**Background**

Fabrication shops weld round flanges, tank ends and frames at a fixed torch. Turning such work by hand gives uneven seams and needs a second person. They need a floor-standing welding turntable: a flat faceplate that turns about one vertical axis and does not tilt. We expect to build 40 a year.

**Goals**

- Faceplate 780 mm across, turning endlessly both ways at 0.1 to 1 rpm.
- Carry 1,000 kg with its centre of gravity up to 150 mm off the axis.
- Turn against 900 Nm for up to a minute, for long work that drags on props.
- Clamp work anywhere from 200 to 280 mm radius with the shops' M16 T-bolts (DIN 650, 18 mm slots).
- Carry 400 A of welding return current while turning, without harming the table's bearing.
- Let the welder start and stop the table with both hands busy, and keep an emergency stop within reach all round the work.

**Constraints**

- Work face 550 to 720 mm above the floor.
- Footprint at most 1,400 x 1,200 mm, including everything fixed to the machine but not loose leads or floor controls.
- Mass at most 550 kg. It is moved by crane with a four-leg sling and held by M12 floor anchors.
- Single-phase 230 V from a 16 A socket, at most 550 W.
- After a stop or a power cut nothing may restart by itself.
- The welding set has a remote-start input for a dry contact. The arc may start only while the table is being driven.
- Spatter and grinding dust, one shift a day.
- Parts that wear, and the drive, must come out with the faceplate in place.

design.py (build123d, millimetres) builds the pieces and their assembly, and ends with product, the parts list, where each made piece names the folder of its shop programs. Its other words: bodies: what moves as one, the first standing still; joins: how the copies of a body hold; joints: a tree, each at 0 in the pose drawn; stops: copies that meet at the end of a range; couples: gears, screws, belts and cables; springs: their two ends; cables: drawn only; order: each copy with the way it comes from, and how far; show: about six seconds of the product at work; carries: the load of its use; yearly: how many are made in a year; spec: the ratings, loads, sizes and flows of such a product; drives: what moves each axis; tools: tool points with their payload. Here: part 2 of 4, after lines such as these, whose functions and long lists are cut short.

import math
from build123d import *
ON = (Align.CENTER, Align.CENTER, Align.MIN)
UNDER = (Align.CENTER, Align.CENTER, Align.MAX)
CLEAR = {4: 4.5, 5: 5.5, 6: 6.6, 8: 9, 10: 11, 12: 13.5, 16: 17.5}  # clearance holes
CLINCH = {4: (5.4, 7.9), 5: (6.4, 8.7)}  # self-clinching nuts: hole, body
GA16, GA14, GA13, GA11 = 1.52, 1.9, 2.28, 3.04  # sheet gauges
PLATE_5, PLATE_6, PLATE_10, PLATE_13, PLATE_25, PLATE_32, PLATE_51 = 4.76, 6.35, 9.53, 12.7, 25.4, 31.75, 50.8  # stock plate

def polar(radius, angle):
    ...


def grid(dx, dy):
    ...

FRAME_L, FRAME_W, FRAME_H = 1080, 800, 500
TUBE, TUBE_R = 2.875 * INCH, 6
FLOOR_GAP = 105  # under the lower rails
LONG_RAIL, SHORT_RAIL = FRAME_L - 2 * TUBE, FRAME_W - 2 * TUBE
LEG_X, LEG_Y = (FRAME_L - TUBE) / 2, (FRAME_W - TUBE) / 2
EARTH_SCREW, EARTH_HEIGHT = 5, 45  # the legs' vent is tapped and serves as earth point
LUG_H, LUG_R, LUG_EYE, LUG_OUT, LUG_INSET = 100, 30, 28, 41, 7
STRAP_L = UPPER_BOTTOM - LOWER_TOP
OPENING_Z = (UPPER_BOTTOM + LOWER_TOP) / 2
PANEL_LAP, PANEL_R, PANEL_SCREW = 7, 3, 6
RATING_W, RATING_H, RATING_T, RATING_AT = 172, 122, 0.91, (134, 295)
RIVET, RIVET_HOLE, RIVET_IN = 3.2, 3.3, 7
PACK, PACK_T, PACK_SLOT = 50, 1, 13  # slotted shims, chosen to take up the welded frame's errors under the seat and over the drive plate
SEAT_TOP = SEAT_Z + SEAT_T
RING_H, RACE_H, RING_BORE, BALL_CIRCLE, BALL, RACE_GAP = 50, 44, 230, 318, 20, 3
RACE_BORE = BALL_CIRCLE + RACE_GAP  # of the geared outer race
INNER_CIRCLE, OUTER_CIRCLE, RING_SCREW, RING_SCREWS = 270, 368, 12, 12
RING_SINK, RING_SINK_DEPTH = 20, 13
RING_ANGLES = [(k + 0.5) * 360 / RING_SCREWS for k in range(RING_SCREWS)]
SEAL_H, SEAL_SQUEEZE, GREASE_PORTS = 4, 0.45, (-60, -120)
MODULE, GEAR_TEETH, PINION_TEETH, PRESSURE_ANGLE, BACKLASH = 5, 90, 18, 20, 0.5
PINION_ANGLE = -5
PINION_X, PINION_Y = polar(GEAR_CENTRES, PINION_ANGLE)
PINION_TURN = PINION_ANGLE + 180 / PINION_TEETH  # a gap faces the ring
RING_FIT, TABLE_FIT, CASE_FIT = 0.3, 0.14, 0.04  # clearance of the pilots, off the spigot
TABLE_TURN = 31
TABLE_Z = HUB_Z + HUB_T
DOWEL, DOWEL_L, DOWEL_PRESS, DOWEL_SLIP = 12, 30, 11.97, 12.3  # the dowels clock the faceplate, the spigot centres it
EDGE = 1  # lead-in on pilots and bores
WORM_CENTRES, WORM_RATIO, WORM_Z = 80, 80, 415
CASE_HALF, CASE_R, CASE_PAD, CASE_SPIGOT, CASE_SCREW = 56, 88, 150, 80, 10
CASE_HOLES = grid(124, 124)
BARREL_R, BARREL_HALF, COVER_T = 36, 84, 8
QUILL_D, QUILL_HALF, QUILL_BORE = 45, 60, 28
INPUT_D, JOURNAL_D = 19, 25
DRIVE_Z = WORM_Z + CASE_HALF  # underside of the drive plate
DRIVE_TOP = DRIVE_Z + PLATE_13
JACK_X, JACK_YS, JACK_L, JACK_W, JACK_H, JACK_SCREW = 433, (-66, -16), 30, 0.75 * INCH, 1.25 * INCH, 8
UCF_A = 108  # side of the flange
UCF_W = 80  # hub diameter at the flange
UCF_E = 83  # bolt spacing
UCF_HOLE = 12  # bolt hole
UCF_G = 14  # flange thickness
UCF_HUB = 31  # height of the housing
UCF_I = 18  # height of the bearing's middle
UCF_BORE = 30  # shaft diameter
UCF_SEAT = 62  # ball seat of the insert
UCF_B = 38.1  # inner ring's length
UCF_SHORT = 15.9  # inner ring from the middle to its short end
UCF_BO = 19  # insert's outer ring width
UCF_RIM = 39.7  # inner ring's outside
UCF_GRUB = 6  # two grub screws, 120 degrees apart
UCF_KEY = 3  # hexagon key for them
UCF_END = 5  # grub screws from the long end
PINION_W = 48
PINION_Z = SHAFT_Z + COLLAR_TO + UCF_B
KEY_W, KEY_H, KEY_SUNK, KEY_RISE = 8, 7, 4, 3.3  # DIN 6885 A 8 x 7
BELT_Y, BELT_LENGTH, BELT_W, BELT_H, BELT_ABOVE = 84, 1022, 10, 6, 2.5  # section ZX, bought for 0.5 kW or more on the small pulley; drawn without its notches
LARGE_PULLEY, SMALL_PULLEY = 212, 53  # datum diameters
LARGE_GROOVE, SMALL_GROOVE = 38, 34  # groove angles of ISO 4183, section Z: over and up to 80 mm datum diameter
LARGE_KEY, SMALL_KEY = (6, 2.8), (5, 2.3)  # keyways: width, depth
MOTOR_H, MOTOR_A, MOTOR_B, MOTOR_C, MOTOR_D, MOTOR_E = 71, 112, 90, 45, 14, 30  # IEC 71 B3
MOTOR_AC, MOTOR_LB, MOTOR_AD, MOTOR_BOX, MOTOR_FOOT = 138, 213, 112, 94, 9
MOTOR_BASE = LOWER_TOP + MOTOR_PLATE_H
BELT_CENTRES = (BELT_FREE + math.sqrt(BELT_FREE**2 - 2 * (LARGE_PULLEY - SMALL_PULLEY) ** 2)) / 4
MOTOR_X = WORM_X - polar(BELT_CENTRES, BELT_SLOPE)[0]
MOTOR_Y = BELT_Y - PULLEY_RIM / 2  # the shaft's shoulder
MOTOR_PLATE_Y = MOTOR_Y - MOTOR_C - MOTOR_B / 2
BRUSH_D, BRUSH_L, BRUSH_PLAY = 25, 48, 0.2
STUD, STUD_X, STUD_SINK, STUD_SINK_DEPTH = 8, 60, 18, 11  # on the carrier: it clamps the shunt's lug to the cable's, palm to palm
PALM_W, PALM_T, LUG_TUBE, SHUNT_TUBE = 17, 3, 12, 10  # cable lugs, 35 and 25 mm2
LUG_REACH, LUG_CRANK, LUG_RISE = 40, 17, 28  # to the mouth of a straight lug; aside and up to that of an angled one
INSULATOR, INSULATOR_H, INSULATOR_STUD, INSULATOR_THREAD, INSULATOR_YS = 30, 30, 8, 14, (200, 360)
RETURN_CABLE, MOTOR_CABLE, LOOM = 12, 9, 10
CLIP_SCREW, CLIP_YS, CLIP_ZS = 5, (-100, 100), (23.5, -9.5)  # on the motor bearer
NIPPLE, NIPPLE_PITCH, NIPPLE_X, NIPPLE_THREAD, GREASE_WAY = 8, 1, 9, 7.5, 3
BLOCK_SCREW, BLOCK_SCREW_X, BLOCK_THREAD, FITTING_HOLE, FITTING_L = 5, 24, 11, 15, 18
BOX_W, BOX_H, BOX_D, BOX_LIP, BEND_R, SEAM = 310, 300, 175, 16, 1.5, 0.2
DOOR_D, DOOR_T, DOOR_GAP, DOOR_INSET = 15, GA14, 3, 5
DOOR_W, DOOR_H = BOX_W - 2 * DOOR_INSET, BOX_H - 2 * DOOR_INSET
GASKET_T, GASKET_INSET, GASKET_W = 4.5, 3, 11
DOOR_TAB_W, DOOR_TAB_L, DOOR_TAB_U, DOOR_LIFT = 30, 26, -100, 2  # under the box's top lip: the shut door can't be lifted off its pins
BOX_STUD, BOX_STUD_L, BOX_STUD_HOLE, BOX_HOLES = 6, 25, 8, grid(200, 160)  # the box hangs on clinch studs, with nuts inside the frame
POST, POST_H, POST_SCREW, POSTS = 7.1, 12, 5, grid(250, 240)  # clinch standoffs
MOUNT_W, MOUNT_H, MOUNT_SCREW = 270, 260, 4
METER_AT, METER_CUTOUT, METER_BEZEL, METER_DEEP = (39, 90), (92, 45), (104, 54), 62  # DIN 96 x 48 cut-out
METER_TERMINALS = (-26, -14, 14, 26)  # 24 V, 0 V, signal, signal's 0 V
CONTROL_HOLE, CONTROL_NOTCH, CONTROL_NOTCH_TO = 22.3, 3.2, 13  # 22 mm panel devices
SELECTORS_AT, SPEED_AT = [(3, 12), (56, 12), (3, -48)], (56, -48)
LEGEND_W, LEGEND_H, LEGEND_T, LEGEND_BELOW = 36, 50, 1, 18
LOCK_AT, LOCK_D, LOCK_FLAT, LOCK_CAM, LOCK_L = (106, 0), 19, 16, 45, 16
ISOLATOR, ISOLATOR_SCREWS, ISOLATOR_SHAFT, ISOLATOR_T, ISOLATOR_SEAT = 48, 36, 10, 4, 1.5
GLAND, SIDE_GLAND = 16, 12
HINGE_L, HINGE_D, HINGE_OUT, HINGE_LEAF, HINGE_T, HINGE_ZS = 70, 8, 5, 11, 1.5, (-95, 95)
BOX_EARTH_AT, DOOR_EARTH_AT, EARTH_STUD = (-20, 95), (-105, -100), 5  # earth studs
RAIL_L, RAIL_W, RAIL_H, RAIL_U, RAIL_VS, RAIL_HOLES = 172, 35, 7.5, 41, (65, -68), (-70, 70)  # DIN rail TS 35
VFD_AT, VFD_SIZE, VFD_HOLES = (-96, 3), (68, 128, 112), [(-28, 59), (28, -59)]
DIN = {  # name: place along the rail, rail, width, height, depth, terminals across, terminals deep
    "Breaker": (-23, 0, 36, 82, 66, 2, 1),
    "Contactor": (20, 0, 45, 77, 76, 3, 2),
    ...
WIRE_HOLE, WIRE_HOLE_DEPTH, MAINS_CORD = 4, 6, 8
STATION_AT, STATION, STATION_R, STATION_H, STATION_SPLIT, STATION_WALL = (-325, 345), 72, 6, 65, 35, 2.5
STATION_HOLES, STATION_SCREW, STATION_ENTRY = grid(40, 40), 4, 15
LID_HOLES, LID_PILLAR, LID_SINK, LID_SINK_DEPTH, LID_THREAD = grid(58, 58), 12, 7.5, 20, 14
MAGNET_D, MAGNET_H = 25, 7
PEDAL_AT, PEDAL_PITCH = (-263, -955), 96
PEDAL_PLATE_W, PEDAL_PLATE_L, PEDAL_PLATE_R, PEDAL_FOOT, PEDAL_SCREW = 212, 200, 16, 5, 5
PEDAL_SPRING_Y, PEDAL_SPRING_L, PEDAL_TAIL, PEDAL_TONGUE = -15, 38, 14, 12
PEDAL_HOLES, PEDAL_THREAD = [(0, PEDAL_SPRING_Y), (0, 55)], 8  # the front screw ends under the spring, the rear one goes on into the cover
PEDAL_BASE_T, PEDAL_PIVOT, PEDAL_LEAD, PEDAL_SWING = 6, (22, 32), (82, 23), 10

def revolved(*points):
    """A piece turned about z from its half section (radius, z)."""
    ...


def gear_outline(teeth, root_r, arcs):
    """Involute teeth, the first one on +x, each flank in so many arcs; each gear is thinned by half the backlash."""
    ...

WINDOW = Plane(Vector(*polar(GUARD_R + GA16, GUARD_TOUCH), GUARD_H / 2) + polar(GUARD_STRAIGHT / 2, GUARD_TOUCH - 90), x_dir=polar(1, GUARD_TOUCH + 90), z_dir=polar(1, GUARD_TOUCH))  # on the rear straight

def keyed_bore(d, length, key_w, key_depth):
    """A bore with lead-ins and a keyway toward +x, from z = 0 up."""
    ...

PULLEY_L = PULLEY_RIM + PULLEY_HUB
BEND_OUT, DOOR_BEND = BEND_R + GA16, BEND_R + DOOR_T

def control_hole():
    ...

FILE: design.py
def door_outline():
    """The door's face between its four bends, with the cut-outs."""
    with BuildSketch() as face:
        Rectangle(DOOR_W - 2 * DOOR_BEND, DOOR_H - 2 * DOOR_BEND)
        with Locations(METER_AT):
            Rectangle(*METER_CUTOUT, mode=Mode.SUBTRACT)
        with Locations(*SELECTORS_AT, SPEED_AT):
            add(control_hole(), mode=Mode.SUBTRACT)
        with Locations(LOCK_AT):
            add(lock_section(0.2), mode=Mode.SUBTRACT)
    return face.sketch


def lock_section(play):
    with BuildSketch() as section:
        Circle((LOCK_D + play) / 2)
        Rectangle(2 * LOCK_D, LOCK_FLAT + play, mode=Mode.INTERSECT)
    return section.sketch


def make_door():
    """Its front is z = 0."""
    with BuildPart() as door:
        extrude(door_outline(), amount=DOOR_T, dir=(0, 0, -1))
        for plane, across, along in ((Plane.XZ, DOOR_W, DOOR_H), (Plane.YZ, DOOR_H, DOOR_W)):
            with BuildSketch(plane):
                with Locations((0, -DOOR_D)):
                    RectangleRounded(across, 2 * DOOR_D, DOOR_BEND)
                    RectangleRounded(across - 2 * DOOR_T, 2 * (DOOR_D - DOOR_T), BEND_R, mode=Mode.SUBTRACT)
                    Rectangle(across, DOOR_D, align=(Align.CENTER, Align.MAX), mode=Mode.SUBTRACT)
                Rectangle(across - 2 * DOOR_BEND, 2 * DOOR_D, mode=Mode.SUBTRACT)
            extrude(amount=along / 2 - DOOR_BEND - SEAM, both=True)
            with BuildSketch(plane):  # the flanges run on into the corners, which are welded shut; without the beads
                with Locations((0, -DOOR_D)):
                    with GridLocations(across - DOOR_T, 0, 2, 1):
                        Rectangle(DOOR_T, DOOR_D - DOOR_BEND - SEAM, align=(Align.CENTER, Align.MIN))
            extrude(amount=along / 2 - DOOR_T - SEAM, both=True)
    return door.part


def make_door_tab():
    """Its edge y = 0 is welded to the door."""
    with BuildPart() as tab:
        with BuildSketch() as outline:
            Rectangle(DOOR_TAB_W, DOOR_TAB_L, align=(Align.CENTER, Align.MIN))
            fillet(outline.vertices().group_by(Axis.Y)[-1], PANEL_R)
        extrude(amount=GA11)
    return tab.part


def make_door_gasket():
    """The door's edge presses a third into it."""
    with BuildPart() as gasket:
        with BuildSketch():
            RectangleRounded(BOX_W - 2 * GASKET_INSET, BOX_H - 2 * GASKET_INSET, BEND_OUT)
            RectangleRounded(BOX_W - 2 * (GASKET_INSET + GASKET_W), BOX_H - 2 * (GASKET_INSET + GASKET_W), BEND_OUT, mode=Mode.SUBTRACT)
        extrude(amount=GASKET_T)
    return gasket.part


MOUNT_THREADS = [(RAIL_U + u, v) for v in RAIL_VS for u in RAIL_HOLES] + [(VFD_AT[0] + u, VFD_AT[1] + v) for u, v in VFD_HOLES]


def make_mounting_plate():
    with BuildPart() as plate:
        with BuildSketch():
            RectangleRounded(MOUNT_W, MOUNT_H, PANEL_R)
            with Locations(*POSTS):
                Circle(CLEAR[POST_SCREW] / 2, mode=Mode.SUBTRACT)
            with Locations(*MOUNT_THREADS):
                Circle(CLINCH[MOUNT_SCREW][0] / 2, mode=Mode.SUBTRACT)
        extrude(amount=GA14)
    return plate.part


PEDAL_SCREWS = [(side * PEDAL_PITCH / 2 + u, v) for side in (1, -1) for u, v in PEDAL_HOLES]


def make_pedal_plate():
    with BuildPart() as plate:
        with BuildSketch():
            RectangleRounded(PEDAL_PLATE_W, PEDAL_PLATE_L, PEDAL_PLATE_R)
            with Locations(*PEDAL_SCREWS):
                Circle(CLEAR[PEDAL_SCREW] / 2, mode=Mode.SUBTRACT)
        extrude(amount=PLATE_5)
    return plate.part


# ======================================================================== bought: fasteners

HEX_KEY = {4: 3, 5: 4, 6: 5, 8: 6, 10: 8, 12: 10, 16: 14}
CAP_HEAD = {4: 7, 5: 8.5, 6: 10, 8: 13, 10: 16, 12: 18, 16: 24}  # ISO 4762
BUTTON_HEAD = {4: (7.6, 2.2, 2.5), 5: (9.5, 2.75, 3), 6: (10.5, 3.3, 4), 8: (14, 4.4, 5), 10: (17.5, 5.5, 6)}  # ISO 7380: across, high, key
NUT = {5: (8, 4.7), 6: (10, 5.2), 8: (13, 6.8)}  # ISO 4032: across flats, high
HEX_HEAD, THIN_NUT = {6: 4, 8: 5.3}, 4  # heights of ISO 4017 heads, and of ISO 4035 M8
WASHER = {5: (5.3, 10, 1), 6: (6.4, 12, 1.6), 8: (8.4, 16, 1.6), 12: (13, 24, 2.5)}  # ISO 7089
CONICAL_WASHER = (8.4, 18, 2)  # DIN 6796 M8, pressed flat


def screw(d, length, head, key, socket):
    """head: its half section from the shank upward."""
    c = min(0.12 * d, 0.6)
    with BuildPart() as part:
        add(revolved((0, -length), (d / 2 - c, -length), (d / 2, c - length), *head, (0, head[-1][1])))
        with BuildSketch(Plane.XY.offset(head[-1][1])):
            RegularPolygon(key / 2, 6, major_radius=False)
        extrude(amount=-socket, mode=Mode.SUBTRACT)
    return part.part


def make_cap_screw(d, length):
    r = CAP_HEAD[d] / 2
    return screw(d, length, [(d / 2, 0), (r, 0), (r, 0.9 * d), (r - 0.1 * d, d)], HEX_KEY[d], 0.55 * d)


def make_button_screw(d, length):
    across, high, key = BUTTON_HEAD[d]
    return screw(d, length, [(d / 2, 0), (across / 2, 0), (across / 2, 0.15 * high), (0.45 * across, 0.4 * high), (0.21 * across, high)], key, 0.6 * high)


def make_sunk_screw(d, length):
    return screw(d, length, [(d / 2, -0.62 * d), (1.12 * d, 0)], BUTTON_HEAD[d][2], 0.44 * d)


def make_set_screw(d, length):
    return screw(d, length, [(d / 2, 0)], d / 2, 0.52 * d)


def hexagon(flats, high, bore):
    with BuildPart() as part:
        r, c = flats / math.sqrt(3), min(0.09 * flats, 0.2 * high)
        add(revolved((bore / 2, 0), (flats / 2, 0), (r + 0.1, c), (r + 0.1, high - c), (flats / 2, high), (bore / 2, high)))
        with BuildSketch():
            RegularPolygon(r, 6)
        extrude(amount=high, mode=Mode.INTERSECT)
    return part.part


def make_nut(d):
    return hexagon(*NUT[d], d)


def make_thin_nut():
    return hexagon(NUT[STUD][0], THIN_NUT, STUD)


def make_nylon_nut(d):
    flats, high = NUT[d]
    with BuildPart() as nut:
        add(make_nut(d))
        add(revolved((d / 2, high), (0.47 * flats, high), (0.4 * flats, high + 0.3 * d), (d / 2, high + 0.3 * d)))
    return nut.part


def make_hex_bolt(d, length):
    with BuildPart() as bolt:
        add(hexagon(NUT[d][0], HEX_HEAD[d], d / 2))
        add(revolved((0, -length), (d / 2 - 0.6, -length), (d / 2, 0.6 - length), (d / 2, HEX_HEAD[d]), (0, HEX_HEAD[d])))
    return bolt.part


def make_clinch_nut(d):
    r, shank, body = d / 2, *(size / 2 for size in CLINCH[d])
    return revolved((r, -0.9), (shank, -0.9), (shank, 0), (body, 0), (body, 2), (r, 2))


def make_clinch_stud():
    r = BOX_STUD / 2
    return revolved((0, 0), (r, 0), (r, BOX_STUD_L - 0.6), (r - 0.6, BOX_STUD_L), (0, BOX_STUD_L))


def ring(bore, outside, high):
    with BuildPart() as part:
        Cylinder(outside / 2, high, align=ON)
        Hole(bore / 2)
    return part.part


def make_washer(d):
    return ring(*WASHER[d])


def make_slotted_shim():
    """The slot opens toward +y."""
    with BuildPart() as shim:
        with BuildSketch():
            RectangleRounded(PACK, PACK, 3)
            with Locations((0, PACK / 2)):
                SlotCenterToCenter(PACK, PACK_SLOT, rotation=90, mode=Mode.SUBTRACT)
        extrude(amount=PACK_T)
    return shim.part


def make_dowel():
    r, c = DOWEL / 2, DOWEL / 10
    return revolved((0, 0), (r - c, 0), (r, c), (r, DOWEL_L - c), (r - c, DOWEL_L), (0, DOWEL_L))


def make_key(length):
    with BuildPart() as key:
        with BuildSketch():
            SlotOverall(length, KEY_W)
        extrude(amount=KEY_H)
    return key.part


def make_rivet():
    r, grip = RIVET / 2, RATING_T + GA16
    return revolved((1, 1.3), (3.35, 0.45), (3.35, 0), (r, 0), (r, -grip), (2.3, -grip), (2.3, -grip - 2), (r, -grip - 3.5), (1, -grip - 3.5))


TAG_T, STUD_FLANGE = 0.8, 1


def make_weld_stud():
    r = EARTH_STUD / 2
    return revolved((0, 0), (3.25, 0), (3.25, STUD_FLANGE), (r, STUD_FLANGE), (r, 11.5), (r - 0.5, 12), (0, 12))


def cable_lug(hole, width, thick, reach, barrel):
    """The palm lies on z = 0, the cable leaves along +x."""
    with BuildPart() as lug:
        with BuildSketch():
            Circle(width / 2)
            Rectangle(0.6 * reach, min(width, barrel), align=(Align.MIN, Align.CENTER))
            Circle(hole / 2, mode=Mode.SUBTRACT)
        extrude(amount=thick)
        with BuildSketch(Plane.YZ.offset(reach)):
            with Locations((0, barrel / 2 - 0.2)):
                Circle(barrel / 2 - 0.2)
        extrude(amount=-0.5 * reach)
        with Locations(Plane((reach, 0, barrel / 2 - 0.2), z_dir=(1, 0, 0))):
            Hole(0.36 * barrel, 0.3 * reach)
    return lug.part


def make_return_lug():
    return cable_lug(STUD + 0.4, PALM_W, PALM_T, LUG_REACH, LUG_TUBE)


def make_angled_lug(barrel):
    """The palm lies on z = 0, the barrel stands up from its +x end."""
    with BuildPart() as lug:
        with BuildSketch():
            Circle(PALM_W / 2)
            Rectangle(LUG_CRANK, barrel - 1, align=(Align.MIN, Align.CENTER))
            Circle((STUD + 0.4) / 2, mode=Mode.SUBTRACT)
        extrude(amount=PALM_T)
        with Locations((LUG_CRANK, 0)):
            Cylinder(barrel / 2, LUG_RISE, align=ON)
        with Locations((LUG_CRANK, 0, LUG_RISE)):
            Hole(0.36 * barrel, LUG_RISE / 2)
    return lug.part


def make_insulator():
    with BuildPart() as insulator:
        with BuildSketch():
            RegularPolygon(INSULATOR / 2, 6, major_radius=False, rotation=30)
        extrude(amount=INSULATOR_H)
        Cylinder(STUD / 2, INSULATOR_STUD, align=UNDER)
        with Locations((0, 0, INSULATOR_H)):
            Hole(STUD / 2, INSULATOR_THREAD)
    return insulator.part


def make_earth_tag():
    return cable_lug(EARTH_SCREW + 0.3, 10, TAG_T, 20, 5)


CLIP_W, CLIP_T, CLIP_LINER, CLIP_LEGS, CLIP_END = 12, 0.8, 1.5, 1.8, 6
CLIP = {RETURN_CABLE: (13.5, 5.9, 289), LOOM: (13, 5.3, 285)}  # P-clips: from the cable to the screw, the rubber's straight run and arc


def clip_height(d):
    """The cable passes along y, this high above the clip's origin; the screw is at +x."""
    return d / 2 + CLIP_LINER + CLIP_T


def make_clip_band(d):
    high, end = clip_height(d), CLIP[d][0] + CLIP_END
    r, knee, upper = high - CLIP_T / 2, CLIP_LINER + CLIP_T / 2, CLIP_LEGS - CLIP_T / 2
    fall = math.degrees(math.asin((high - upper - knee) / (r + knee)))
    knee_x = polar(r + knee, fall)[0]
    with BuildPart() as band:
        with BuildLine(Plane.XZ) as path:
            Line((end, CLIP_T / 2), (0, CLIP_T / 2))
            CenterArc((0, high), r, -90, -270 - fall)
            CenterArc((knee_x, upper + knee), knee, 180 - fall, 90 + fall)
            Line((knee_x, upper), (end, upper))
        with BuildSketch(Plane((end, 0, CLIP_T / 2), x_dir=(0, 1, 0), z_dir=(-1, 0, 0))):
            Rectangle(CLIP_W, CLIP_T)
        sweep(path=path.line)
        with Locations((CLIP[d][0], 0)):
            Cylinder(CLIP_SCREW / 2 + 0.15, 10, mode=Mode.SUBTRACT)
        fillet(band.edges().filter_by(Axis.Z).group_by(Axis.X)[-1], 0.4 * CLIP_W)
    return band.part


def make_clip_liner(d):
    _, run, arc = CLIP[d]
    with BuildPart() as liner:
        with BuildSketch(Plane.YZ) as channel:  # it grips the band's edges
            with Locations((0, CLIP_LINER / 2)):
                Rectangle(CLIP_W + 2.4, 2 * CLIP_T + CLIP_LINER)
            with Locations((0, CLIP_T / 2)):
                Rectangle(CLIP_W + 0.1, CLIP_T + 0.1, mode=Mode.SUBTRACT)
            with Locations((0, -0.5)):
                Rectangle(CLIP_W - 4, 1.2, mode=Mode.SUBTRACT)
        extrude(amount=run)
        revolve(channel.sketch, axis=Axis((0, 0, clip_height(d)), (0, 1, 0)), revolution_arc=arc)
        split(bisect_by=Plane.XY)
    return liner.part


GREASE_NIPPLE_D = 8  # thread, major diameter
GREASE_NIPPLE_DEEP = 5.5  # length of the thread
GREASE_NIPPLE_AF = 9  # hexagon, across flats
GREASE_NIPPLE_BODY = 3  # height of the hexagon
GREASE_NIPPLE_ANGLE = 0  # the head's lean from the thread's axis
GREASE_NIPPLE_Z = 3  # height at which the head's axis leaves the thread's
GREASE_NIPPLE_OUT = 0  # along the head's axis to its foot
GREASE_NIPPLE_HEAD = 6.5  # diameter of the head's bead, which the coupler grips


def make_grease_nipple_nipple():
    lean = math.radians(GREASE_NIPPLE_ANGLE)
    along = (math.sin(lean), 0, math.cos(lean))
    with BuildPart() as nipple:
        Cylinder(GREASE_NIPPLE_D / 2, GREASE_NIPPLE_DEEP, align=(Align.CENTER, Align.CENTER, Align.MAX))
        chamfer(nipple.edges().group_by(Axis.Z)[0], 0.6)
        with BuildSketch():
            RegularPolygon(GREASE_NIPPLE_AF / 2, 6, major_radius=False, rotation=30)  # a flat faces +x
        extrude(amount=GREASE_NIPPLE_BODY)
        with BuildSketch(Plane(origin=(0, 0, GREASE_NIPPLE_Z), x_dir=(along[2], 0, -along[0]), z_dir=(0, -1, 0))):  # half the head
            f = GREASE_NIPPLE_OUT
            Polygon((0, 0), (3, 0), (3, f), (2.45, f + 1.4), (2.45, f + 2.8), (GREASE_NIPPLE_HEAD / 2, f + 3.8), (GREASE_NIPPLE_HEAD / 2, f + 4.9), (1.6, f + 7.5), (0, f + 7.5), align=None)
        revolve(axis=Axis((0, 0, GREASE_NIPPLE_Z), along))
        with Locations(Plane(origin=(0, 0, GREASE_NIPPLE_Z), x_dir=(along[2], 0, -along[0]), z_dir=along).offset(GREASE_NIPPLE_OUT + 7.5)):
            Cylinder(1, 1, mode=Mode.SUBTRACT)
            with Locations((0, 0, -0.9)):
                Sphere(0.9)  # the ball that closes it
        with Locations((0, 0, -GREASE_NIPPLE_DEEP)):
            Cylinder(1.25, GREASE_NIPPLE_DEEP + GREASE_NIPPLE_Z, align=(Align.CENTER, Align.CENTER, Align.MIN), mode=Mode.SUBTRACT)
    return nipple.part


def make_tube_fitting():
    with BuildPart() as fitting:
        add(hexagon(12, 7, 3))
        add(revolved((1.5, -5.5), (NIPPLE / 2 - 0.6, -5.5), (NIPPLE / 2, -4.9), (NIPPLE / 2, 7), (5.5, 7), (5.5, FITTING_L), (3, FITTING_L), (3, 8), (1.5, 8)))
    return fitting.part


# ======================================================================== bought: bearings and drive


def make_inner_race():
    """With the balls drawn as one ring on it."""
    with BuildPart() as race:
        add(ring(RING_BORE, BALL_CIRCLE - RACE_GAP, RACE_H))
        with Locations((0, 0, RING_H / 2)):
            Torus(BALL_CIRCLE / 2, BALL / 2)
        with Locations(*[(*polar(INNER_CIRCLE / 2, a), RACE_H) for a in RING_ANGLES]):
            CounterBoreHole(CLEAR[RING_SCREW] / 2, RING_SINK / 2, RING_SINK_DEPTH)
        with Locations(*[Plane((*polar(RING_BORE / 2, a), RING_H / 2), z_dir=polar(-1, a)) for a in GREASE_PORTS]):
            Hole(NIPPLE / 2, 10)
            Hole(GREASE_WAY / 2, (BALL_CIRCLE - RING_BORE - BALL) / 2)
    return race.part


def make_geared_race():
    with BuildPart() as room:  # bore, raceway and tapped holes
        Cylinder(RACE_BORE / 2, RING_H, align=ON)
        with Locations((0, 0, RING_H / 2)):
            Torus(BALL_CIRCLE / 2, BALL / 2 + 0.005)
        with Locations(*[polar(OUTER_CIRCLE / 2, a) for a in RING_ANGLES]):
            Cylinder(RING_SCREW / 2, RING_H, align=ON)
    with BuildPart() as race:
        extrude(Pos(0, 0, RING_H - RACE_H) * gear_outline(GEAR_TEETH, 0.25 * MODULE, 1), amount=RACE_H, dir=(0, 0, 1))
        add(room.part, mode=Mode.SUBTRACT)
    return race.part


def make_race_seal():
    a, b = (BALL_CIRCLE - RACE_GAP) / 2, RACE_BORE / 2 + SEAL_SQUEEZE
    return revolved((a, 0), (a + 1.5, 0), (b, SEAL_H / 2 - 1), (b, SEAL_H / 2 + 1), (a + 1.5, SEAL_H), (a, SEAL_H))


WORM_AXIS = Plane((WORM_CENTRES, 0, 0), x_dir=(0, 0, 1), z_dir=(0, 1, 0))
WORM_R, WHEEL_R, WHEEL_W = 17, 62, 28
INPUT_FROM = MOTOR_Y - PINION_Y  # the input shaft's shoulder


def make_reducer_case():
    """The output is the z axis; the worm lies along y."""
    with BuildPart() as case:
        Cylinder(CASE_R, 2 * CASE_HALF - 26)
        fillet(case.edges().filter_by(GeomType.CIRCLE), 8)
        with BuildSketch(Plane.XY.offset(CASE_HALF)):
            RectangleRounded(CASE_PAD, CASE_PAD, 13)
        extrude(amount=-16)
        Cylinder((CASE_SPIGOT - CASE_FIT) / 2, CASE_HALF + 4, align=ON)
        Cylinder(55, CASE_HALF, align=UNDER)
        with Locations((0, 0, -CASE_HALF + 4)):
            with PolarLocations(64, 8, 22.5):  # ribs
                Box(24, 5, 12, align=ON)
        with Locations(WORM_AXIS):
            Cylinder(BARREL_R, 2 * BARREL_HALF)
            with Locations(*[(0, 0, k * 14) for k in range(-3, 4)]):  # fins
                Cylinder(BARREL_R + 2, 4)
            with Locations((0, 0, BARREL_HALF + COVER_T / 2), (0, 0, -BARREL_HALF - COVER_T / 2)):
                Cylinder(BARREL_R + 3, COVER_T)
            Cylinder(WORM_R + 4, 2 * BARREL_HALF - 40, mode=Mode.SUBTRACT)
            with Locations((0, 0, -BARREL_HALF)):
                Cylinder(JOURNAL_D / 2 + 0.03, 3 * BARREL_HALF, align=ON, mode=Mode.SUBTRACT)
        with Locations(Plane((0, -CASE_R + 2, 0), z_dir=(0, -1, 0))):  # oil plug
            Cylinder(9, 9, align=ON)
        Cylinder(WHEEL_R + 10, WHEEL_W + 24.2, mode=Mode.SUBTRACT)
        Hole(QUILL_D / 2 + 0.03)
        with Locations(*[(*p, CASE_HALF) for p in CASE_HOLES]):
            Hole(CASE_SCREW / 2, 20)
    return case.part


def make_reducer_wheel():
    with BuildPart() as wheel:
        Cylinder(WHEEL_R, WHEEL_W)
        Cylinder(QUILL_D / 2 + 8, WHEEL_W + 24)
        Cylinder(QUILL_D / 2, 2 * QUILL_HALF)
        with Locations((0, 0, -QUILL_HALF)):
            add(keyed_bore(QUILL_BORE, 2 * QUILL_HALF, KEY_W, KEY_RISE), mode=Mode.SUBTRACT)
    return wheel.part


def make_reducer_worm():
    j, s, end, inner = JOURNAL_D / 2, INPUT_D / 2 - 0.01, INPUT_FROM + PULLEY_L, BARREL_HALF - 20.1
    with BuildPart() as worm:
        add(revolved((0, 1 - BARREL_HALF), (j, 1 - BARREL_HALF), (j, -inner), (WORM_R, -inner), (WORM_R, inner), (j, inner), (j, INPUT_FROM), (s, INPUT_FROM), (s, end - EDGE), (s - EDGE, end), (0, end)))
        with Locations((INPUT_D / 2 - 0.5, 0, INPUT_FROM + PULLEY_L / 2)):
            Box(LARGE_KEY[0], LARGE_KEY[0], 25)
    return worm.part


def make_ucf_housing():
    with BuildPart() as housing:
        with BuildSketch():
            RectangleRounded(UCF_A, UCF_A, (UCF_A - UCF_E) / 2)
        extrude(amount=UCF_G)
        fillet(housing.edges().group_by(Axis.Z)[-1], 1.5)
        with Locations((0, 0, UCF_G)):
            Cone(UCF_W / 2 - 0.5, 0.46 * UCF_W, UCF_HUB - UCF_G, align=(Align.CENTER, Align.CENTER, Align.MIN))
        with Locations(Pos(0, 0, (UCF_G + UCF_HUB) / 2 + 1) * Rot(0, 0, -90) * Rot(0, 90, 0)):  # a plug in place of the nipple: at 5 rpm the sealed insert's grease lasts its life
            Cylinder(3.5, UCF_W / 2 + 1, align=(Align.CENTER, Align.CENTER, Align.MIN))
        with Locations((0, 0, UCF_I)):
            Sphere(UCF_SEAT / 2 + 0.05, mode=Mode.SUBTRACT)  # the insert swivels in this seat
        with Locations((0, 0, UCF_I / 2)):
            Box(UCF_SEAT + 0.1, UCF_BO + 0.6, UCF_I, mode=Mode.SUBTRACT)  # the insert goes in here, turned on edge
        Cylinder(0.42 * UCF_A, 0.7 * UCF_G, mode=Mode.SUBTRACT)  # the back is hollow
        with GridLocations(UCF_E, UCF_E, 2, 2):
            Cylinder(UCF_HOLE / 2, 3 * UCF_G, mode=Mode.SUBTRACT)
    return housing.part


def make_ucf_outer_ring():
    with BuildPart() as ring:
        Sphere(UCF_SEAT / 2)
        Cylinder(UCF_SEAT, UCF_BO, mode=Mode.INTERSECT)
        Cylinder(UCF_RIM / 2 + 0.05, UCF_BO, mode=Mode.SUBTRACT)
        with Locations((0, 0, -UCF_BO / 2), (0, 0, UCF_BO / 2)):
            Cylinder(0.2 * UCF_RIM + 0.3 * UCF_SEAT, 2.4, mode=Mode.SUBTRACT)  # the seals lie a little deep
    return Pos(0, 0, UCF_I) * ring.part


def make_ucf_inner_ring():
    with BuildPart() as ring:
        Cylinder(UCF_RIM / 2, UCF_B, align=(Align.CENTER, Align.CENTER, Align.MIN))
        chamfer(ring.edges().filter_by(GeomType.CIRCLE), 0.6)
        Cylinder(UCF_BORE / 2, 3 * UCF_B, mode=Mode.SUBTRACT)
        for turn in (-100, 20):
            side = Pos(0, 0, UCF_B - UCF_END) * Rot(0, 0, turn) * Pos(UCF_RIM / 2, 0, 0) * Rot(0, 90, 0)
            with Locations(side):
                Cylinder(UCF_GRUB / 2, 1.6, mode=Mode.SUBTRACT)  # a grub screw, just under the surface
            with BuildSketch(Plane(side)):
                RegularPolygon(UCF_KEY / math.sqrt(3), 6)
            extrude(amount=-3, mode=Mode.SUBTRACT)
    return Pos(0, 0, UCF_I - UCF_SHORT) * ring.part


MOTOR_FRONT, MOTOR_BACK = -0.14 * MOTOR_AC, 0.4 * MOTOR_AC - MOTOR_LB  # the finned part
MOTOR_BOX_AT, MOTOR_ENTRY = MOTOR_FRONT - 0.62 * MOTOR_BOX, 86


def make_motor_housing():
    """The shaft is the z axis, with its shoulder at 0; the feet are toward -y."""
    long, toe = MOTOR_B + 21, MOTOR_A / 2 + 10
    with BuildPart() as housing:
        with Locations((0, 0, MOTOR_FRONT)):
            Cylinder(0.44 * MOTOR_AC, MOTOR_FRONT - MOTOR_BACK, align=UNDER)
            Cylinder(0.48 * MOTOR_AC, 0.12 * MOTOR_AC, align=UNDER)  # front shield
            Cylinder(0.46 * MOTOR_AC, 0.09 * MOTOR_AC, align=ON)
            Cylinder(0.2 * MOTOR_AC, -MOTOR_FRONT - 1, align=ON)
        with BuildSketch(Plane.XY.offset(MOTOR_FRONT)):
            with PolarLocations(0.45 * MOTOR_AC, 36):
                Rectangle(0.1 * MOTOR_AC, 2.5)
        extrude(amount=MOTOR_BACK - MOTOR_FRONT)  # fins
        for side in (-1, 1):
            with Locations((side * (toe - 15), MOTOR_FOOT / 2 - MOTOR_H, -MOTOR_C - MOTOR_B / 2)):
                Box(30, MOTOR_FOOT, long)
            with Locations((side * 0.3 * MOTOR_AC, 18 - MOTOR_H, -MOTOR_C - MOTOR_B / 2)):
                Box(11, 36, long)
        with Locations(*[Plane((x, -MOTOR_H, z - MOTOR_C - MOTOR_B / 2), z_dir=(0, -1, 0)) for x, z in grid(MOTOR_A, MOTOR_B)]):
            Hole(3.5, MOTOR_FOOT + 1)
        with Locations((0, MOTOR_AD - 8, MOTOR_BOX_AT)):  # terminal box and its lid
            Box(MOTOR_BOX, MOTOR_AD - 8 - 0.4 * MOTOR_AC, MOTOR_BOX, align=(Align.CENTER, Align.MAX, Align.CENTER))
            Box(MOTOR_BOX + 4, 8, MOTOR_BOX + 4, align=(Align.CENTER, Align.MIN, Align.CENTER))
        with Locations(Plane((MOTOR_BOX / 2, MOTOR_ENTRY, MOTOR_BOX_AT), z_dir=(1, 0, 0))):  # cable gland
            Cylinder(10, 16, align=ON)
            Hole(MOTOR_CABLE / 2 + 0.1, 16)
        Hole(MOTOR_D / 2 + 0.05)
        with Locations((0, 0, (MOTOR_FRONT + MOTOR_BACK) / 2)):
            Cylinder(0.22 * MOTOR_AC + 0.5, 70.2, mode=Mode.SUBTRACT)  # the rotor's room
    return housing.part


def make_motor_cowl():
    with BuildPart() as cowl:
        with Locations((0, 0, -MOTOR_LB)):
            Cylinder(MOTOR_AC / 2, 0.4 * MOTOR_AC, align=ON)
        fillet(cowl.edges().group_by(Axis.Z)[0], 7)
        with Locations((0, 0, 3 - MOTOR_LB)):
            Cylinder(0.47 * MOTOR_AC, MOTOR_AC, align=ON, mode=Mode.SUBTRACT)
        with BuildSketch(Plane.XY.offset(-MOTOR_LB)):  # air grille
            for r in range(50, 10, -8):
                Circle(r + 2.5)
                Circle(r - 2.5, mode=Mode.SUBTRACT)
            with PolarLocations(0, 3):
                Rectangle(MOTOR_AC, 5.5, mode=Mode.SUBTRACT)
        extrude(amount=4, mode=Mode.SUBTRACT)
    return cowl.part


def make_motor_rotor():
    with BuildPart() as rotor:
        with Locations((0, 0, MOTOR_E)):
            Cylinder(MOTOR_D / 2 - 0.01, MOTOR_E + MOTOR_LB - 14, align=UNDER)
        chamfer(rotor.edges().group_by(Axis.Z)[-1], 0.7)
        with Locations((0, MOTOR_D / 2 - 0.5, MOTOR_E / 2 + 2)):
            Box(SMALL_KEY[0], SMALL_KEY[0], 20)
        with Locations((0, 0, (MOTOR_FRONT + MOTOR_BACK) / 2)):
            Cylinder(0.22 * MOTOR_AC, 70)
        with Locations((0, 0, 0.2 * MOTOR_AC - MOTOR_LB)):  # fan
            Cylinder(14, 22)
            with PolarLocations(30, 7):
                Box(39, 3, 22)
    return rotor.part


def make_belt():
    """The small pulley is at the origin, the large one on +x."""
    r1, r2 = SMALL_PULLEY / 2, LARGE_PULLEY / 2
    touch = math.degrees(math.acos((r1 - r2) / BELT_CENTRES))
    far, low = Vector(BELT_CENTRES, 0), BELT_W / 2 - BELT_H * math.tan(math.radians(LARGE_GROOVE / 2))  # one section all round, though its flanks close on the small pulley
    with BuildPart() as belt:
        with BuildLine() as datum:
            Line(polar(r1, touch), far + polar(r2, touch))
            ThreePointArc(far + polar(r2, touch), far + (r2, 0), far + polar(r2, -touch))
            Line(far + polar(r2, -touch), polar(r1, -touch))
            ThreePointArc(polar(r1, -touch), (-r1, 0), polar(r1, touch))
        with BuildSketch(Plane(polar(r1, touch), x_dir=polar(1, touch), z_dir=polar(1, touch - 90))):
            Polygon((BELT_ABOVE, -BELT_W / 2), (BELT_ABOVE, BELT_W / 2), (BELT_ABOVE - BELT_H, low), (BELT_ABOVE - BELT_H, -low), align=None)
        sweep(path=datum.wire())
    return belt.part


def make_brush():
    r = BRUSH_D / 2
    return revolved((0, 0), (r, 0), (r, BRUSH_L - EDGE), (r - EDGE, BRUSH_L), (0, BRUSH_L))


# ======================================================================== bought: panel devices; z = 0 is the panel's front

CONTROL_NECK, CONTROL_DEEP = 16, 45


def make_legend_plate():
    with BuildPart() as plate:
        with BuildSketch():
            with Locations((0, LEGEND_H / 2 - LEGEND_BELOW)):
                RectangleRounded(LEGEND_W, LEGEND_H, 3)
            add(control_hole(), mode=Mode.SUBTRACT)
        extrude(amount=LEGEND_T)
        with BuildSketch():
            with Locations((0, LEGEND_H - LEGEND_BELOW - 8)):
                RectangleRounded(LEGEND_W, 16, 3)
        extrude(amount=4)
        with Locations((0, LEGEND_H - LEGEND_BELOW - 8, 4)):
            Box(LEGEND_W - 5, 11, 1.6, mode=Mode.SUBTRACT)
    return plate.part


def make_control_head():
    with BuildPart() as head:
        add(revolved((8, -CONTROL_NECK), (11, -CONTROL_NECK), (11, LEGEND_T), (15, LEGEND_T), (15, 8.5), (13.5, 10), (11.6, 10), (11.6, 3), (4.05, 3), (4.05, -2), (8, -2)))
        with Locations((0, 11.5, LEGEND_T)):  # lug against turning
            Box(3, 2.4, 2.2, align=UNDER)
    return head.part


def make_ring_nut():
    with BuildPart() as nut:
        add(Pos(0, 0, -5) * ring(22, 29, 5))
        with PolarLocations(14.8, 12):
            Hole(1.3)
    return nut.part


def knob_base():
    return revolved((0, -4), (6, -4), (6, -2.1), (4, -2.1), (4, 3.1), (11.5, 3.1), (11.5, 11), (0, 11))


def make_selector_handle():
    with BuildPart() as handle:
        add(knob_base())
        with BuildSketch(Plane.XY.offset(10.5)):
            RectangleRounded(9, 28, 3.5)
        extrude(amount=16, taper=3)
        with Locations((0, 8, 26.5)):  # pointer
            Box(1.6, 9, 1, mode=Mode.SUBTRACT)
    return handle.part


def make_speed_knob():
    with BuildPart() as knob:
        add(knob_base())
        with Locations((0, 0, 11)):
            Cone(10, 9, 14, align=ON)
        with Locations((0, 0, 13)):
            with PolarLocations(10.2, 16):
                Cylinder(1.1, 14, align=ON, mode=Mode.SUBTRACT)
        with Locations((0, 5, 25)):  # pointer
            Box(1.2, 7, 1, mode=Mode.SUBTRACT)
    return knob.part


def make_contact_block(*places):
    """Contacts at the left (-1), in the middle (0) or at the right (1) of a carrier that clamps on the head's neck."""
    with BuildPart() as block:
        with Locations((0, 0, -CONTROL_NECK)):
            Box(30, 34, 8)
        with Locations((0, 0, -CONTROL_NECK)):
            Cylinder(11.02, 4, align=ON, mode=Mode.SUBTRACT)
        with Locations(*[(10 * across, 0, -CONTROL_DEEP) for across in places]):
            Box(9.8, 40, CONTROL_DEEP - CONTROL_NECK - 4, align=ON)
            with GridLocations(0, 30, 1, 2):
                Hole(WIRE_HOLE / 2 + 1, WIRE_HOLE_DEPTH)
    return block.part


def make_potentiometer():
    with BuildPart() as block:
        with Locations((0, 0, -CONTROL_NECK)):
            Box(30, 34, 8)
            Cylinder(13, CONTROL_DEEP - CONTROL_NECK, align=UNDER)
            Cylinder(11.02, 4, align=ON, mode=Mode.SUBTRACT)
        with Locations((0, 0, -CONTROL_DEEP)):
            with GridLocations(6, 0, 3, 1):
                Hole(WIRE_HOLE / 2, WIRE_HOLE_DEPTH)
    return block.part

def make_lamp():
    with BuildPart() as lamp:
        Cylinder(14.5, 12, align=ON)
        fillet(lamp.edges().group_by(Axis.Z)[-1], 4)
        Cylinder(11, 42, align=UNDER)
        with Locations((0, 5, -42), (0, -5, -42)):
            Hole(WIRE_HOLE / 2, WIRE_HOLE_DEPTH)
    return lamp.part


STOP_TRAVEL = 5


def make_stop_body():
    return revolved((8, -CONTROL_NECK), (11, -CONTROL_NECK), (11, 0), (15, 0), (15, 10), (14, 11), (8.05, 11), (8.05, 4), (4.05, 4), (4.05, -2), (8, -2))


def make_stop_head():
    with BuildPart() as head:
        add(revolved((0, -4), (6, -4), (6, -2), (4, -2), (4, 4 + STOP_TRAVEL), (8, 4 + STOP_TRAVEL), (8, 20), (20, 20), (20, 39), (0, 39)))
        fillet(head.edges().group_by(Axis.Z)[-1], 9)
    return head.part


def station_half(high):
    """Half of the station's case, open upward."""
    with BuildPart() as half:
        with BuildSketch():
            RectangleRounded(STATION, STATION, STATION_R)
        extrude(amount=high)
        fillet(half.edges().group_by(Axis.Z)[0], 2)
        with BuildSketch(Plane.XY.offset(STATION_WALL)):
            RectangleRounded(STATION - 2 * STATION_WALL, STATION - 2 * STATION_WALL, STATION_R - STATION_WALL)
        extrude(amount=high, mode=Mode.SUBTRACT)
        with Locations(*[(*p, STATION_WALL) for p in LID_HOLES]):
            Cylinder(LID_PILLAR / 2, high - STATION_WALL, align=ON)
    return half.part


def make_stop_box_base():
    with BuildPart() as base:
        add(station_half(STATION_SPLIT))
        with Locations(*STATION_HOLES):
            Hole(CLEAR[STATION_SCREW] / 2)
        with Locations(*[(*p, STATION_SPLIT) for p in LID_HOLES]):
            Hole(STATION_SCREW / 2, LID_THREAD)
        with Locations(Plane((0, STATION / 2, STATION_ENTRY), z_dir=(0, 1, 0))):
            Hole(GLAND / 2 + 0.1, 2 * STATION_WALL)
    return base.part


def make_stop_box_lid():
    """Its outside is z = 0."""
    with BuildPart() as lid:
        add(station_half(STATION_H - STATION_SPLIT))
        Hole(CONTROL_HOLE / 2)
        with Locations(*[Pos(*p) * Rot(180, 0, 0) for p in LID_HOLES]):
            CounterBoreHole(CLEAR[STATION_SCREW] / 2, LID_SINK / 2, LID_SINK_DEPTH)
    return lid.part


def make_pot_magnet():
    return ring(STATION_SCREW, MAGNET_D, MAGNET_H)


def make_isolator_plate():
    with BuildPart() as plate:
        with BuildSketch():
            RectangleRounded(ISOLATOR, ISOLATOR, 5)
        extrude(amount=ISOLATOR_T)
        Hole(3.05)
        with Locations(*[(*p, ISOLATOR_T) for p in grid(ISOLATOR_SCREWS, ISOLATOR_SCREWS)]):
            CounterBoreHole(CLEAR[4] / 2, 4, ISOLATOR_T - ISOLATOR_SEAT)
    return plate.part


def make_isolator_front():
    """It clips on the plate, and hides the screws."""
    with BuildPart() as front:
        with BuildSketch(Plane.XY.offset(ISOLATOR_T)):
            RectangleRounded(ISOLATOR, ISOLATOR, 5)
        extrude(amount=1)
        fillet(front.edges().group_by(Axis.Z)[-1], 0.8)
        Hole(3.05)
    return front.part


def make_isolator_knob():
    with BuildPart() as knob:
        add(revolved((0, -GA16 - 6), (3, -GA16 - 6), (3, 5.1), (16, 5.1), (16, 10), (14, 12), (0, 12)))
        with BuildSketch(Plane.XY.offset(11)):
            SlotOverall(34, 9)
        extrude(amount=15, taper=3)
    return knob.part


ISOLATOR_TERMINALS = GA16 + 24


def make_isolator_body():
    with BuildPart() as body:
        with BuildSketch(Plane.XY.offset(-GA16)):
            RectangleRounded(43, 43, 3)
        extrude(amount=-30)
        with Locations((0, 0, -GA16)):
            Hole(3.05, 6.2)
            with Locations(*grid(ISOLATOR_SCREWS, ISOLATOR_SCREWS)):
                Hole(2, 12)
        with Locations(*[Plane((x, y, -ISOLATOR_TERMINALS), z_dir=(0, y, 0)) for x, y in grid(20, 43)]):
            Hole(WIRE_HOLE / 2, WIRE_HOLE_DEPTH)
    return body.part


def make_meter_case():
    w, h = METER_CUTOUT
    with BuildPart() as case:
        with BuildSketch():
            RectangleRounded(*METER_BEZEL, 2)
        extrude(amount=6)
        chamfer(case.edges().group_by(Axis.Z)[-1], 1)
        Box(w - 0.6, h - 0.6, METER_DEEP, align=UNDER)
        with Locations((0, 6, 6)):
            Box(64, 26, 4, mode=Mode.SUBTRACT)
        with Locations((0, -17, 6)):
            Box(90, 10, 1, mode=Mode.SUBTRACT)
        with Locations(*[Plane((x, -h / 2 + 0.3, 8 - METER_DEEP), z_dir=(0, -1, 0)) for x in METER_TERMINALS]):
            Hole(3, WIRE_HOLE_DEPTH)
    return case.part


def make_meter_window():
    with BuildPart() as window:
        with Locations((0, 6, 4)):
            Box(64, 26, 1.5, align=ON)
    return window.part


def make_meter_clamp():
    w, h = METER_CUTOUT
    with BuildPart() as clamp:
        with BuildSketch(Plane.XY.offset(-DOOR_T)):
            RectangleRounded(w + 8, h + 8, 2)
            Rectangle(w - 0.6, h - 0.6, mode=Mode.SUBTRACT)
        extrude(amount=-12)
    return clamp.part


def make_lock_barrel():
    with BuildPart() as barrel:
        Cylinder(11.5, 2.5, align=ON)
        chamfer(barrel.edges().group_by(Axis.Z)[-1], 1)
        extrude(lock_section(0), amount=LOCK_L, dir=(0, 0, -1))
        Hole(6.55)
    return barrel.part


LOCK_GRIP = DOOR_D + DOOR_GAP + GA16  # the cam bears behind the box's lip


def make_lock_plug():
    with BuildPart() as plug:
        add(revolved((0, -LOCK_GRIP), (8, -LOCK_GRIP), (8, -LOCK_L - 0.1), (6.5, -LOCK_L - 0.1), (6.5, 2.5), (0, 2.5)))
        with Locations((0, 0, 2.5)):  # keyway
            Box(2.3, 8, 24, mode=Mode.SUBTRACT)
    return plug.part


def make_lock_cam():
    with BuildPart() as cam:
        with BuildSketch(Plane.YZ.offset(-8)):  # its bevelled edges draw the door onto the gasket
            with Locations((0, -LOCK_GRIP)):
                Polygon((-3, 0), (3, 0), (9, -3), (9, -4), (-9, -4), (-9, -3), align=None)
        extrude(amount=LOCK_CAM + 8)
        with BuildSketch(Plane.XZ):  # and so does its tip
            with Locations((LOCK_CAM, -LOCK_GRIP)):
                Polygon((-8, 0), (0, -3), (0, 0), align=None)
        extrude(amount=9, both=True, mode=Mode.SUBTRACT)
        with BuildSketch(Plane.XY.offset(-LOCK_GRIP - 4)):  # its screw
            RegularPolygon(4, 6, major_radius=False)
        extrude(amount=-3.5)
    return cam.part


def make_lock_nut():
    return hexagon(22, 3, LOCK_D)


def make_door_key():
    with BuildPart() as key:
        with BuildSketch():
            with Locations((16, 0)):
                Circle(9)
                Rectangle(40, 7.5, align=(Align.MIN, Align.CENTER))
            with Locations(*[(x, 4.2) for x in (36, 41, 46, 51)]):
                RegularPolygon(1.8, 4, mode=Mode.SUBTRACT)
            with Locations((12, 0)):
                Circle(3, mode=Mode.SUBTRACT)
        extrude(amount=2)
        add(ring(22, 26, 2))  # its split ring, drawn flat with it
    return key.part


def hinge_half(side):
    """The pin is the z axis; the leaf lies on the box's left wall (side 1) or on the door's flange (side -1)."""
    with BuildPart() as half:
        with Locations((0, 0, -side * (HINGE_L / 4 + 0.02))):
            Cylinder(HINGE_D / 2, HINGE_L / 2)
            with Locations((HINGE_OUT, 0)):
                Box(HINGE_T, HINGE_LEAF, HINGE_L / 2, align=(Align.MAX, Align.MIN if side > 0 else Align.MAX, Align.CENTER))
        if side > 0:
            with Locations((0, 0, -1)):
                Cylinder(2, 15, align=ON)
        else:
            with Locations((HINGE_OUT, -HINGE_LEAF, HINGE_L / 4 + 0.02)):  # the leaf is cranked in to the door
                Box(DOOR_INSET, HINGE_LEAF - HINGE_D / 2, HINGE_L / 2, align=(Align.MIN, Align.MIN, Align.CENTER))
            Cylinder(2.05, 15, align=ON, mode=Mode.SUBTRACT)
    return half.part


def make_hinge_pin_half():
    return hinge_half(1)


def make_hinge_door_half():
    return hinge_half(-1)


GLAND_H, GLAND_THREAD = 23, 8


def make_gland(d, cable):
    r = d / 2
    with BuildPart() as gland:
        add(revolved((cable / 2, -GLAND_THREAD), (r, -GLAND_THREAD), (r, 15), (r + 1, 15), (r + 1, 19), (r - 2, GLAND_H), (cable / 2, GLAND_H)))
        add(hexagon(d + 3, 5, cable))
        add(Pos(0, 0, 7) * hexagon(d + 3, 9, cable))
    return gland.part


def make_gland_nut(d):
    return hexagon(d + 3, 2.8, d)


# ======================================================================== bought: switchgear; z = 0 is the mounting plate's face


def make_din_rail():
    with BuildPart() as part:
        with BuildSketch(Plane.YZ):
            Rectangle(27, RAIL_H, align=(Align.CENTER, Align.MIN))
            with Locations((0, RAIL_H - 0.5)):
                Rectangle(RAIL_W, 1)
            with Locations((0, 1)):
                Rectangle(25, RAIL_H, align=(Align.CENTER, Align.MIN), mode=Mode.SUBTRACT)
        extrude(amount=RAIL_L / 2, both=True)
        with Locations(*[(u, 0) for u in RAIL_HOLES]):
            Hole(CLEAR[MOUNT_SCREW] / 2)
    return part.part


def din_terminal(name, column, level, side):
    """A terminal's mouth on the device's top (side 1) or bottom (side -1)."""
    _, _, width, height, _, across, _ = DIN[name]
    return width * ((column + 0.5) / across - 0.5), side * height / 2, 22 + 11 * level


def din_device(name):
    _, _, width, height, depth, across, levels = DIN[name]
    shoulder = din_terminal(name, 0, levels - 1, 1)[2] + 10
    with BuildPart() as device:
        with BuildSketch(Plane.YZ):
            with Locations((0, 3)):
                Rectangle(height, shoulder - 3, align=(Align.CENTER, Align.MIN))
                Rectangle(min(45, height - 24), depth - 3, align=(Align.CENTER, Align.MIN))
            with Locations((0, RAIL_H)):  # its clip grips the rail's flanges
                Rectangle(RAIL_W, 1, align=(Align.CENTER, Align.MAX), mode=Mode.SUBTRACT)
                Rectangle(RAIL_W - 4, RAIL_H, align=(Align.CENTER, Align.MAX), mode=Mode.SUBTRACT)
        extrude(amount=width / 2, both=True)
        mouths = [(din_terminal(name, c, k, s), s) for c in range(across) for k in range(levels) for s in (-1, 1)]
        with Locations(*[Plane(p, z_dir=(0, s, 0)) for p, s in mouths]):
            Hole(WIRE_HOLE / 2, WIRE_HOLE_DEPTH)
        with Locations(*[(x, y - s * 6, shoulder) for (x, y, _), s in mouths[:: levels * 2] + mouths[1 :: levels * 2]]):  # the clamping screws
            Hole(1.8, 4)
    return device.part


def make_breaker():
    with BuildPart() as breaker:
        add(din_device("Breaker"))
        with Locations((0, 6, DIN["Breaker"][4])):  # its lever
            Box(30, 7, 8, align=ON)
    return breaker.part


def make_contactor():
    return din_device("Contactor")


def make_supply():
    return din_device("Supply")


def make_relay():
    return din_device("Relay-1")


def make_filter():
    return din_device("Filter")


def make_terminals():
    return din_device("Terminals")


VFD_BODY = 106  # its height between the fixing flanges
VFD_TERMINALS, VFD_PITCHES = (6, 9), (9, 7)  # L, N, earth, U, V, W; 0 V, speed in, 10 V, common, forward, back, speed out, the run relay's two


def vfd_terminal(column, level):
    """Level 0 carries mains and motor, level 1 the control wires."""
    return VFD_PITCHES[level] * (column - (VFD_TERMINALS[level] - 1) / 2), -VFD_BODY / 2, 62 + 28 * level


def make_vfd():
    w, h, d = VFD_SIZE
    with BuildPart() as vfd:
        Box(w, h, 4, align=ON)
        Box(w, VFD_BODY, d, align=ON)
        chamfer(vfd.edges().group_by(Axis.Z)[-1], 3)
        with Locations((0, 0, 8)):  # heat sink
            with GridLocations(8, 0, 7, 1):
                Box(5, h, 34, align=ON, mode=Mode.SUBTRACT)
        with Locations((0, 34, d)):  # display
            Box(44, 16, 2, mode=Mode.SUBTRACT)
        with Locations((-12, 8, d)):  # dial and keys
            Cylinder(10, 4, align=ON)
        with Locations((16, 8, d)):
            with GridLocations(12, 10, 2, 2):
                Box(9, 7, 1.5, align=ON)
        with Locations(*VFD_HOLES):
            Hole(CLEAR[MOUNT_SCREW] / 2, 4)
        with Locations(*[Plane(vfd_terminal(c, k), z_dir=(0, -1, 0)) for k, count in enumerate(VFD_TERMINALS) for c in range(count)]):
            Hole(WIRE_HOLE / 2 + 1, WIRE_HOLE_DEPTH)
    return vfd.part


# ======================================================================== bought: pedals and plugs; the foot comes from -y


def make_foot_switch_base():
    with BuildPart() as base:
        with BuildSketch():
            with Locations((0, 5)):
                RectangleRounded(90, 178, 10)
            with Locations((0, -84)):  # notch for a floor screw
                SlotCenterToCenter(20, 8, rotation=90, mode=Mode.SUBTRACT)
            with Locations((0, -90)):
                RegularPolygon(16, 4, mode=Mode.SUBTRACT)
        extrude(amount=PEDAL_BASE_T)
        with Locations((0, 44, PEDAL_BASE_T)):
            Box(88, 74, 6, align=ON)
        with Locations((0, PEDAL_SPRING_Y, PEDAL_BASE_T)):
            Cylinder(5.4, 4, align=ON)
        with Locations(PEDAL_HOLES[0]):
            Hole(PEDAL_SCREW / 2, PEDAL_THREAD)
        with Locations(PEDAL_HOLES[1]):
            Hole(CLEAR[PEDAL_SCREW] / 2)
    return base.part


PIVOT_AXIS = Plane((0, *PEDAL_PIVOT), z_dir=(1, 0, 0))


def make_foot_switch_cover():
    with BuildPart() as cover:
        for z, y, size in ((PEDAL_BASE_T + 6, 44, (88, 74)), (54, 46, (76, 54))):
            with BuildSketch(Plane.XY.offset(z)):
                with Locations((0, y)):
                    RectangleRounded(*size, 3)
        loft()
        with BuildSketch(Plane.YZ):  # a lip behind the treadle
            Polygon((19.5, 53), (19.5, 59), (22, 59), (28, 53), align=None)
        extrude(amount=35, both=True)
        with BuildSketch(Plane.YZ):  # the treadle's tongue works in here, between a ledge and the ceiling
            with Locations(PEDAL_PIVOT):
                low, high = -PEDAL_TONGUE / 2, polar(PEDAL_TAIL, PEDAL_SWING)[1] + polar(PEDAL_TONGUE / 2, PEDAL_SWING)[0]
                Polygon((-23, -13), (8, -13), (8, low), (PEDAL_TAIL + 2, low), (PEDAL_TAIL + 2, high), (-23, high), align=None)
        extrude(amount=30.2, both=True, mode=Mode.SUBTRACT)
        with Locations((*PEDAL_HOLES[1], PEDAL_BASE_T + 6)):
            Hole(PEDAL_SCREW / 2, 12)
        with Locations(PIVOT_AXIS):
            Cylinder(3, 64)
        with Locations(Plane((0, *PEDAL_LEAD), z_dir=(0, 1, 0))):  # boss for the gland
            Cylinder(10.5, 12, align=UNDER)
            Hole(6, GLAND_THREAD + 2)
    return cover.part


def make_foot_switch_treadle():
    y, z = PEDAL_PIVOT
    with BuildPart() as treadle:
        with BuildSketch(Plane.YZ):
            Polygon((8, 56), (-74, 68), (-74, 60), (-64, 54), (-12, 44), (2, 26), (8, 26), align=None)
        extrude(amount=39, both=True)
        with BuildSketch(Plane.YZ):  # hollow beneath
            Polygon((4, 53), (-71, 64), (-71, 20), (4, 20), align=None)
        extrude(amount=36, both=True, mode=Mode.SUBTRACT)
        with Locations((0, 6, z)):
            Box(60, y + PEDAL_TAIL - 6, PEDAL_TONGUE, align=(Align.CENTER, Align.MIN, Align.CENTER))
        with Locations((0, PEDAL_SPRING_Y, PEDAL_BASE_T + PEDAL_SPRING_L)):  # the spring's seat
            Cylinder(8, 13, align=ON)
            Cylinder(4.8, 3, align=UNDER)
        with Locations(PIVOT_AXIS):
            Hole(3.05)
    return treadle.part


def make_foot_switch_gland():
    return revolved((3.5, -GLAND_THREAD), (6, -GLAND_THREAD), (6, 0), (10, 0), (10, 8), (8, 8), (8, 18), (5, 24), (3.5, 24))


def make_foot_switch_spring():
    return ring(11.2, 14, PEDAL_SPRING_L)


def make_rubber_foot():
    return revolved((0, 0), (10, 0), (8.4, -PEDAL_FOOT), (0, -PEDAL_FOOT))


MAINS_PLUG_R, TORCH_PLUG_R = 25, 9


def make_mains_plug():
    """The cord enters at z = 0."""
    r = MAINS_PLUG_R
    with BuildPart() as plug:
        add(revolved((4, 0), (12, 0), (16, 20), (r, 40), (r, 90), (21.75, 90), (21.75, 127), (19, 127), (19, 92), (0, 92), (0, 10), (4, 10)))
        with Locations((0, 0, 92)):
            with PolarLocations(8.75, 3):
                Cylinder(2.5, 34, align=ON)
    return plug.part


def make_torch_plug():
    r = TORCH_PLUG_R
    return revolved((2, 0), (5, 0), (7.5, 12), (7.5, 14), (r, 14), (r, 38), (6, 38), (6, 44), (0, 44), (0, 6), (2, 6))


# ======================================================================== places

FACING = {  # the way a face looks: its normal, and what lies to the right on it
    "up": ((0, 0, 1), (1, 0, 0)),
    "down": ((0, 0, -1), (1, 0, 0)),
    "front": ((0, -1, 0), (1, 0, 0)),
    "rear": ((0, 1, 0), (-1, 0, 0)),
    "right": ((1, 0, 0), (0, 1, 0)),
    "left": ((-1, 0, 0), (0, -1, 0)),
}
UP, DOWN, FRONT, REAR, RIGHT, LEFT = (list(normal) for normal, _ in FACING.values())


def facing(way, x, y, z):
    normal, across = FACING[way]
    return Plane((x, y, z), x_dir=across, z_dir=normal).location


def spot(place, x=0, y=0, z=0):
    """A point of a placed piece, in the product's frame."""
    return [round(v, 2) for v in (place * Pos(x, y, z)).position]


FLIP = Rot(180, 0, 0)
CORNERS = [Pos(x, y) * Rot(0, 0, turn) for (x, y), turn in zip(grid(2 * LEG_X, 2 * LEG_Y), (180, 270, 0, 90))]
SIDES = [  # each opening's middle on the frame's outer face, and its length
    (facing("front", 0, -FRAME_W / 2, OPENING_Z), LONG_RAIL),
    (facing("rear", 0, FRAME_W / 2, OPENING_Z), LONG_RAIL),
    (facing("right", FRAME_L / 2, 0, OPENING_Z), SHORT_RAIL),
    (facing("left", -FRAME_L / 2, 0, OPENING_Z), SHORT_RAIL),
]
TABS = [side * Pos(*p) * Rot(0, 0, 90 * k) for side, length in SIDES for k, p in enumerate(grid(length, STRAP_L))]
LUG_Y = FRAME_W / 2 - LUG_INSET - PLATE_13 / 2
LUGS = [Pos(x, y, FRAME_H) * Rot(0, 0, 0 if x > 0 else 180) * Rot(90, 0, 0) * Pos(0, 0, -PLATE_13 / 2) for x, y in grid(FRAME_L, 2 * LUG_Y)]
LOWER, UPPER = Pos(0, 0, FLOOR_GAP + TUBE / 2), Pos(0, 0, FRAME_H - TUBE / 2)
FLOOR = Pos(0, 0, FLOOR_GAP - GA16)
LONG_SIDES = [Rot(0, 0, a) * Pos(0, -LEG_Y) for a in (0, 180)]
SHORT_SIDES = [Rot(0, 0, a) * Pos(0, -LEG_X) for a in (90, 270)]
BEARER = LOWER * Pos(MOTOR_X, 0) * Rot(0, 0, 90)
CLIPS = [LOWER * facing("left", MOTOR_X - TUBE / 2, y, z) * Rot(0, 0, 90) * Pos(-CLIP[RETURN_CABLE][0], 0) for z in CLIP_ZS for y in CLIP_YS]

RING = Pos(0, 0, SEAT_TOP)
BAND = RING * Pos(0, 0, GA14) * Rot(0, 0, PINION_ANGLE)
HATCH = BAND * WINDOW.location
TURNED = Rot(0, 0, TABLE_TURN)
TABLE = Pos(0, 0, TABLE_Z) * TURNED
REDUCER = Pos(PINION_X, PINION_Y, WORM_Z)
SHAFT = Pos(PINION_X, PINION_Y) * Rot(0, 0, PINION_TURN)
UCF = Pos(PINION_X, PINION_Y, DRIVE_TOP)
WORM = REDUCER * WORM_AXIS.location
MOTOR = facing("rear", MOTOR_X, MOTOR_Y, MOTOR_BASE + MOTOR_H)
LARGE, SMALL = WORM * Pos(0, 0, INPUT_FROM), MOTOR * Rot(0, 0, 90)
MOTOR_FEET = [Pos(MOTOR_X + x, MOTOR_PLATE_Y + y) for x, y in grid(MOTOR_A, MOTOR_B)]
SHAFT_ENDS = [SHAFT * Pos(0, 0, PINION_Z + PINION_W), SHAFT * Pos(0, 0, WORM_Z - QUILL_HALF) * FLIP]
JACKS = [facing("left", JACK_X, y, DRIVE_Z - JACK_H / 2) for y in JACK_YS]
JACK_SCREW_L, SET_SCREW_L = 50, 8
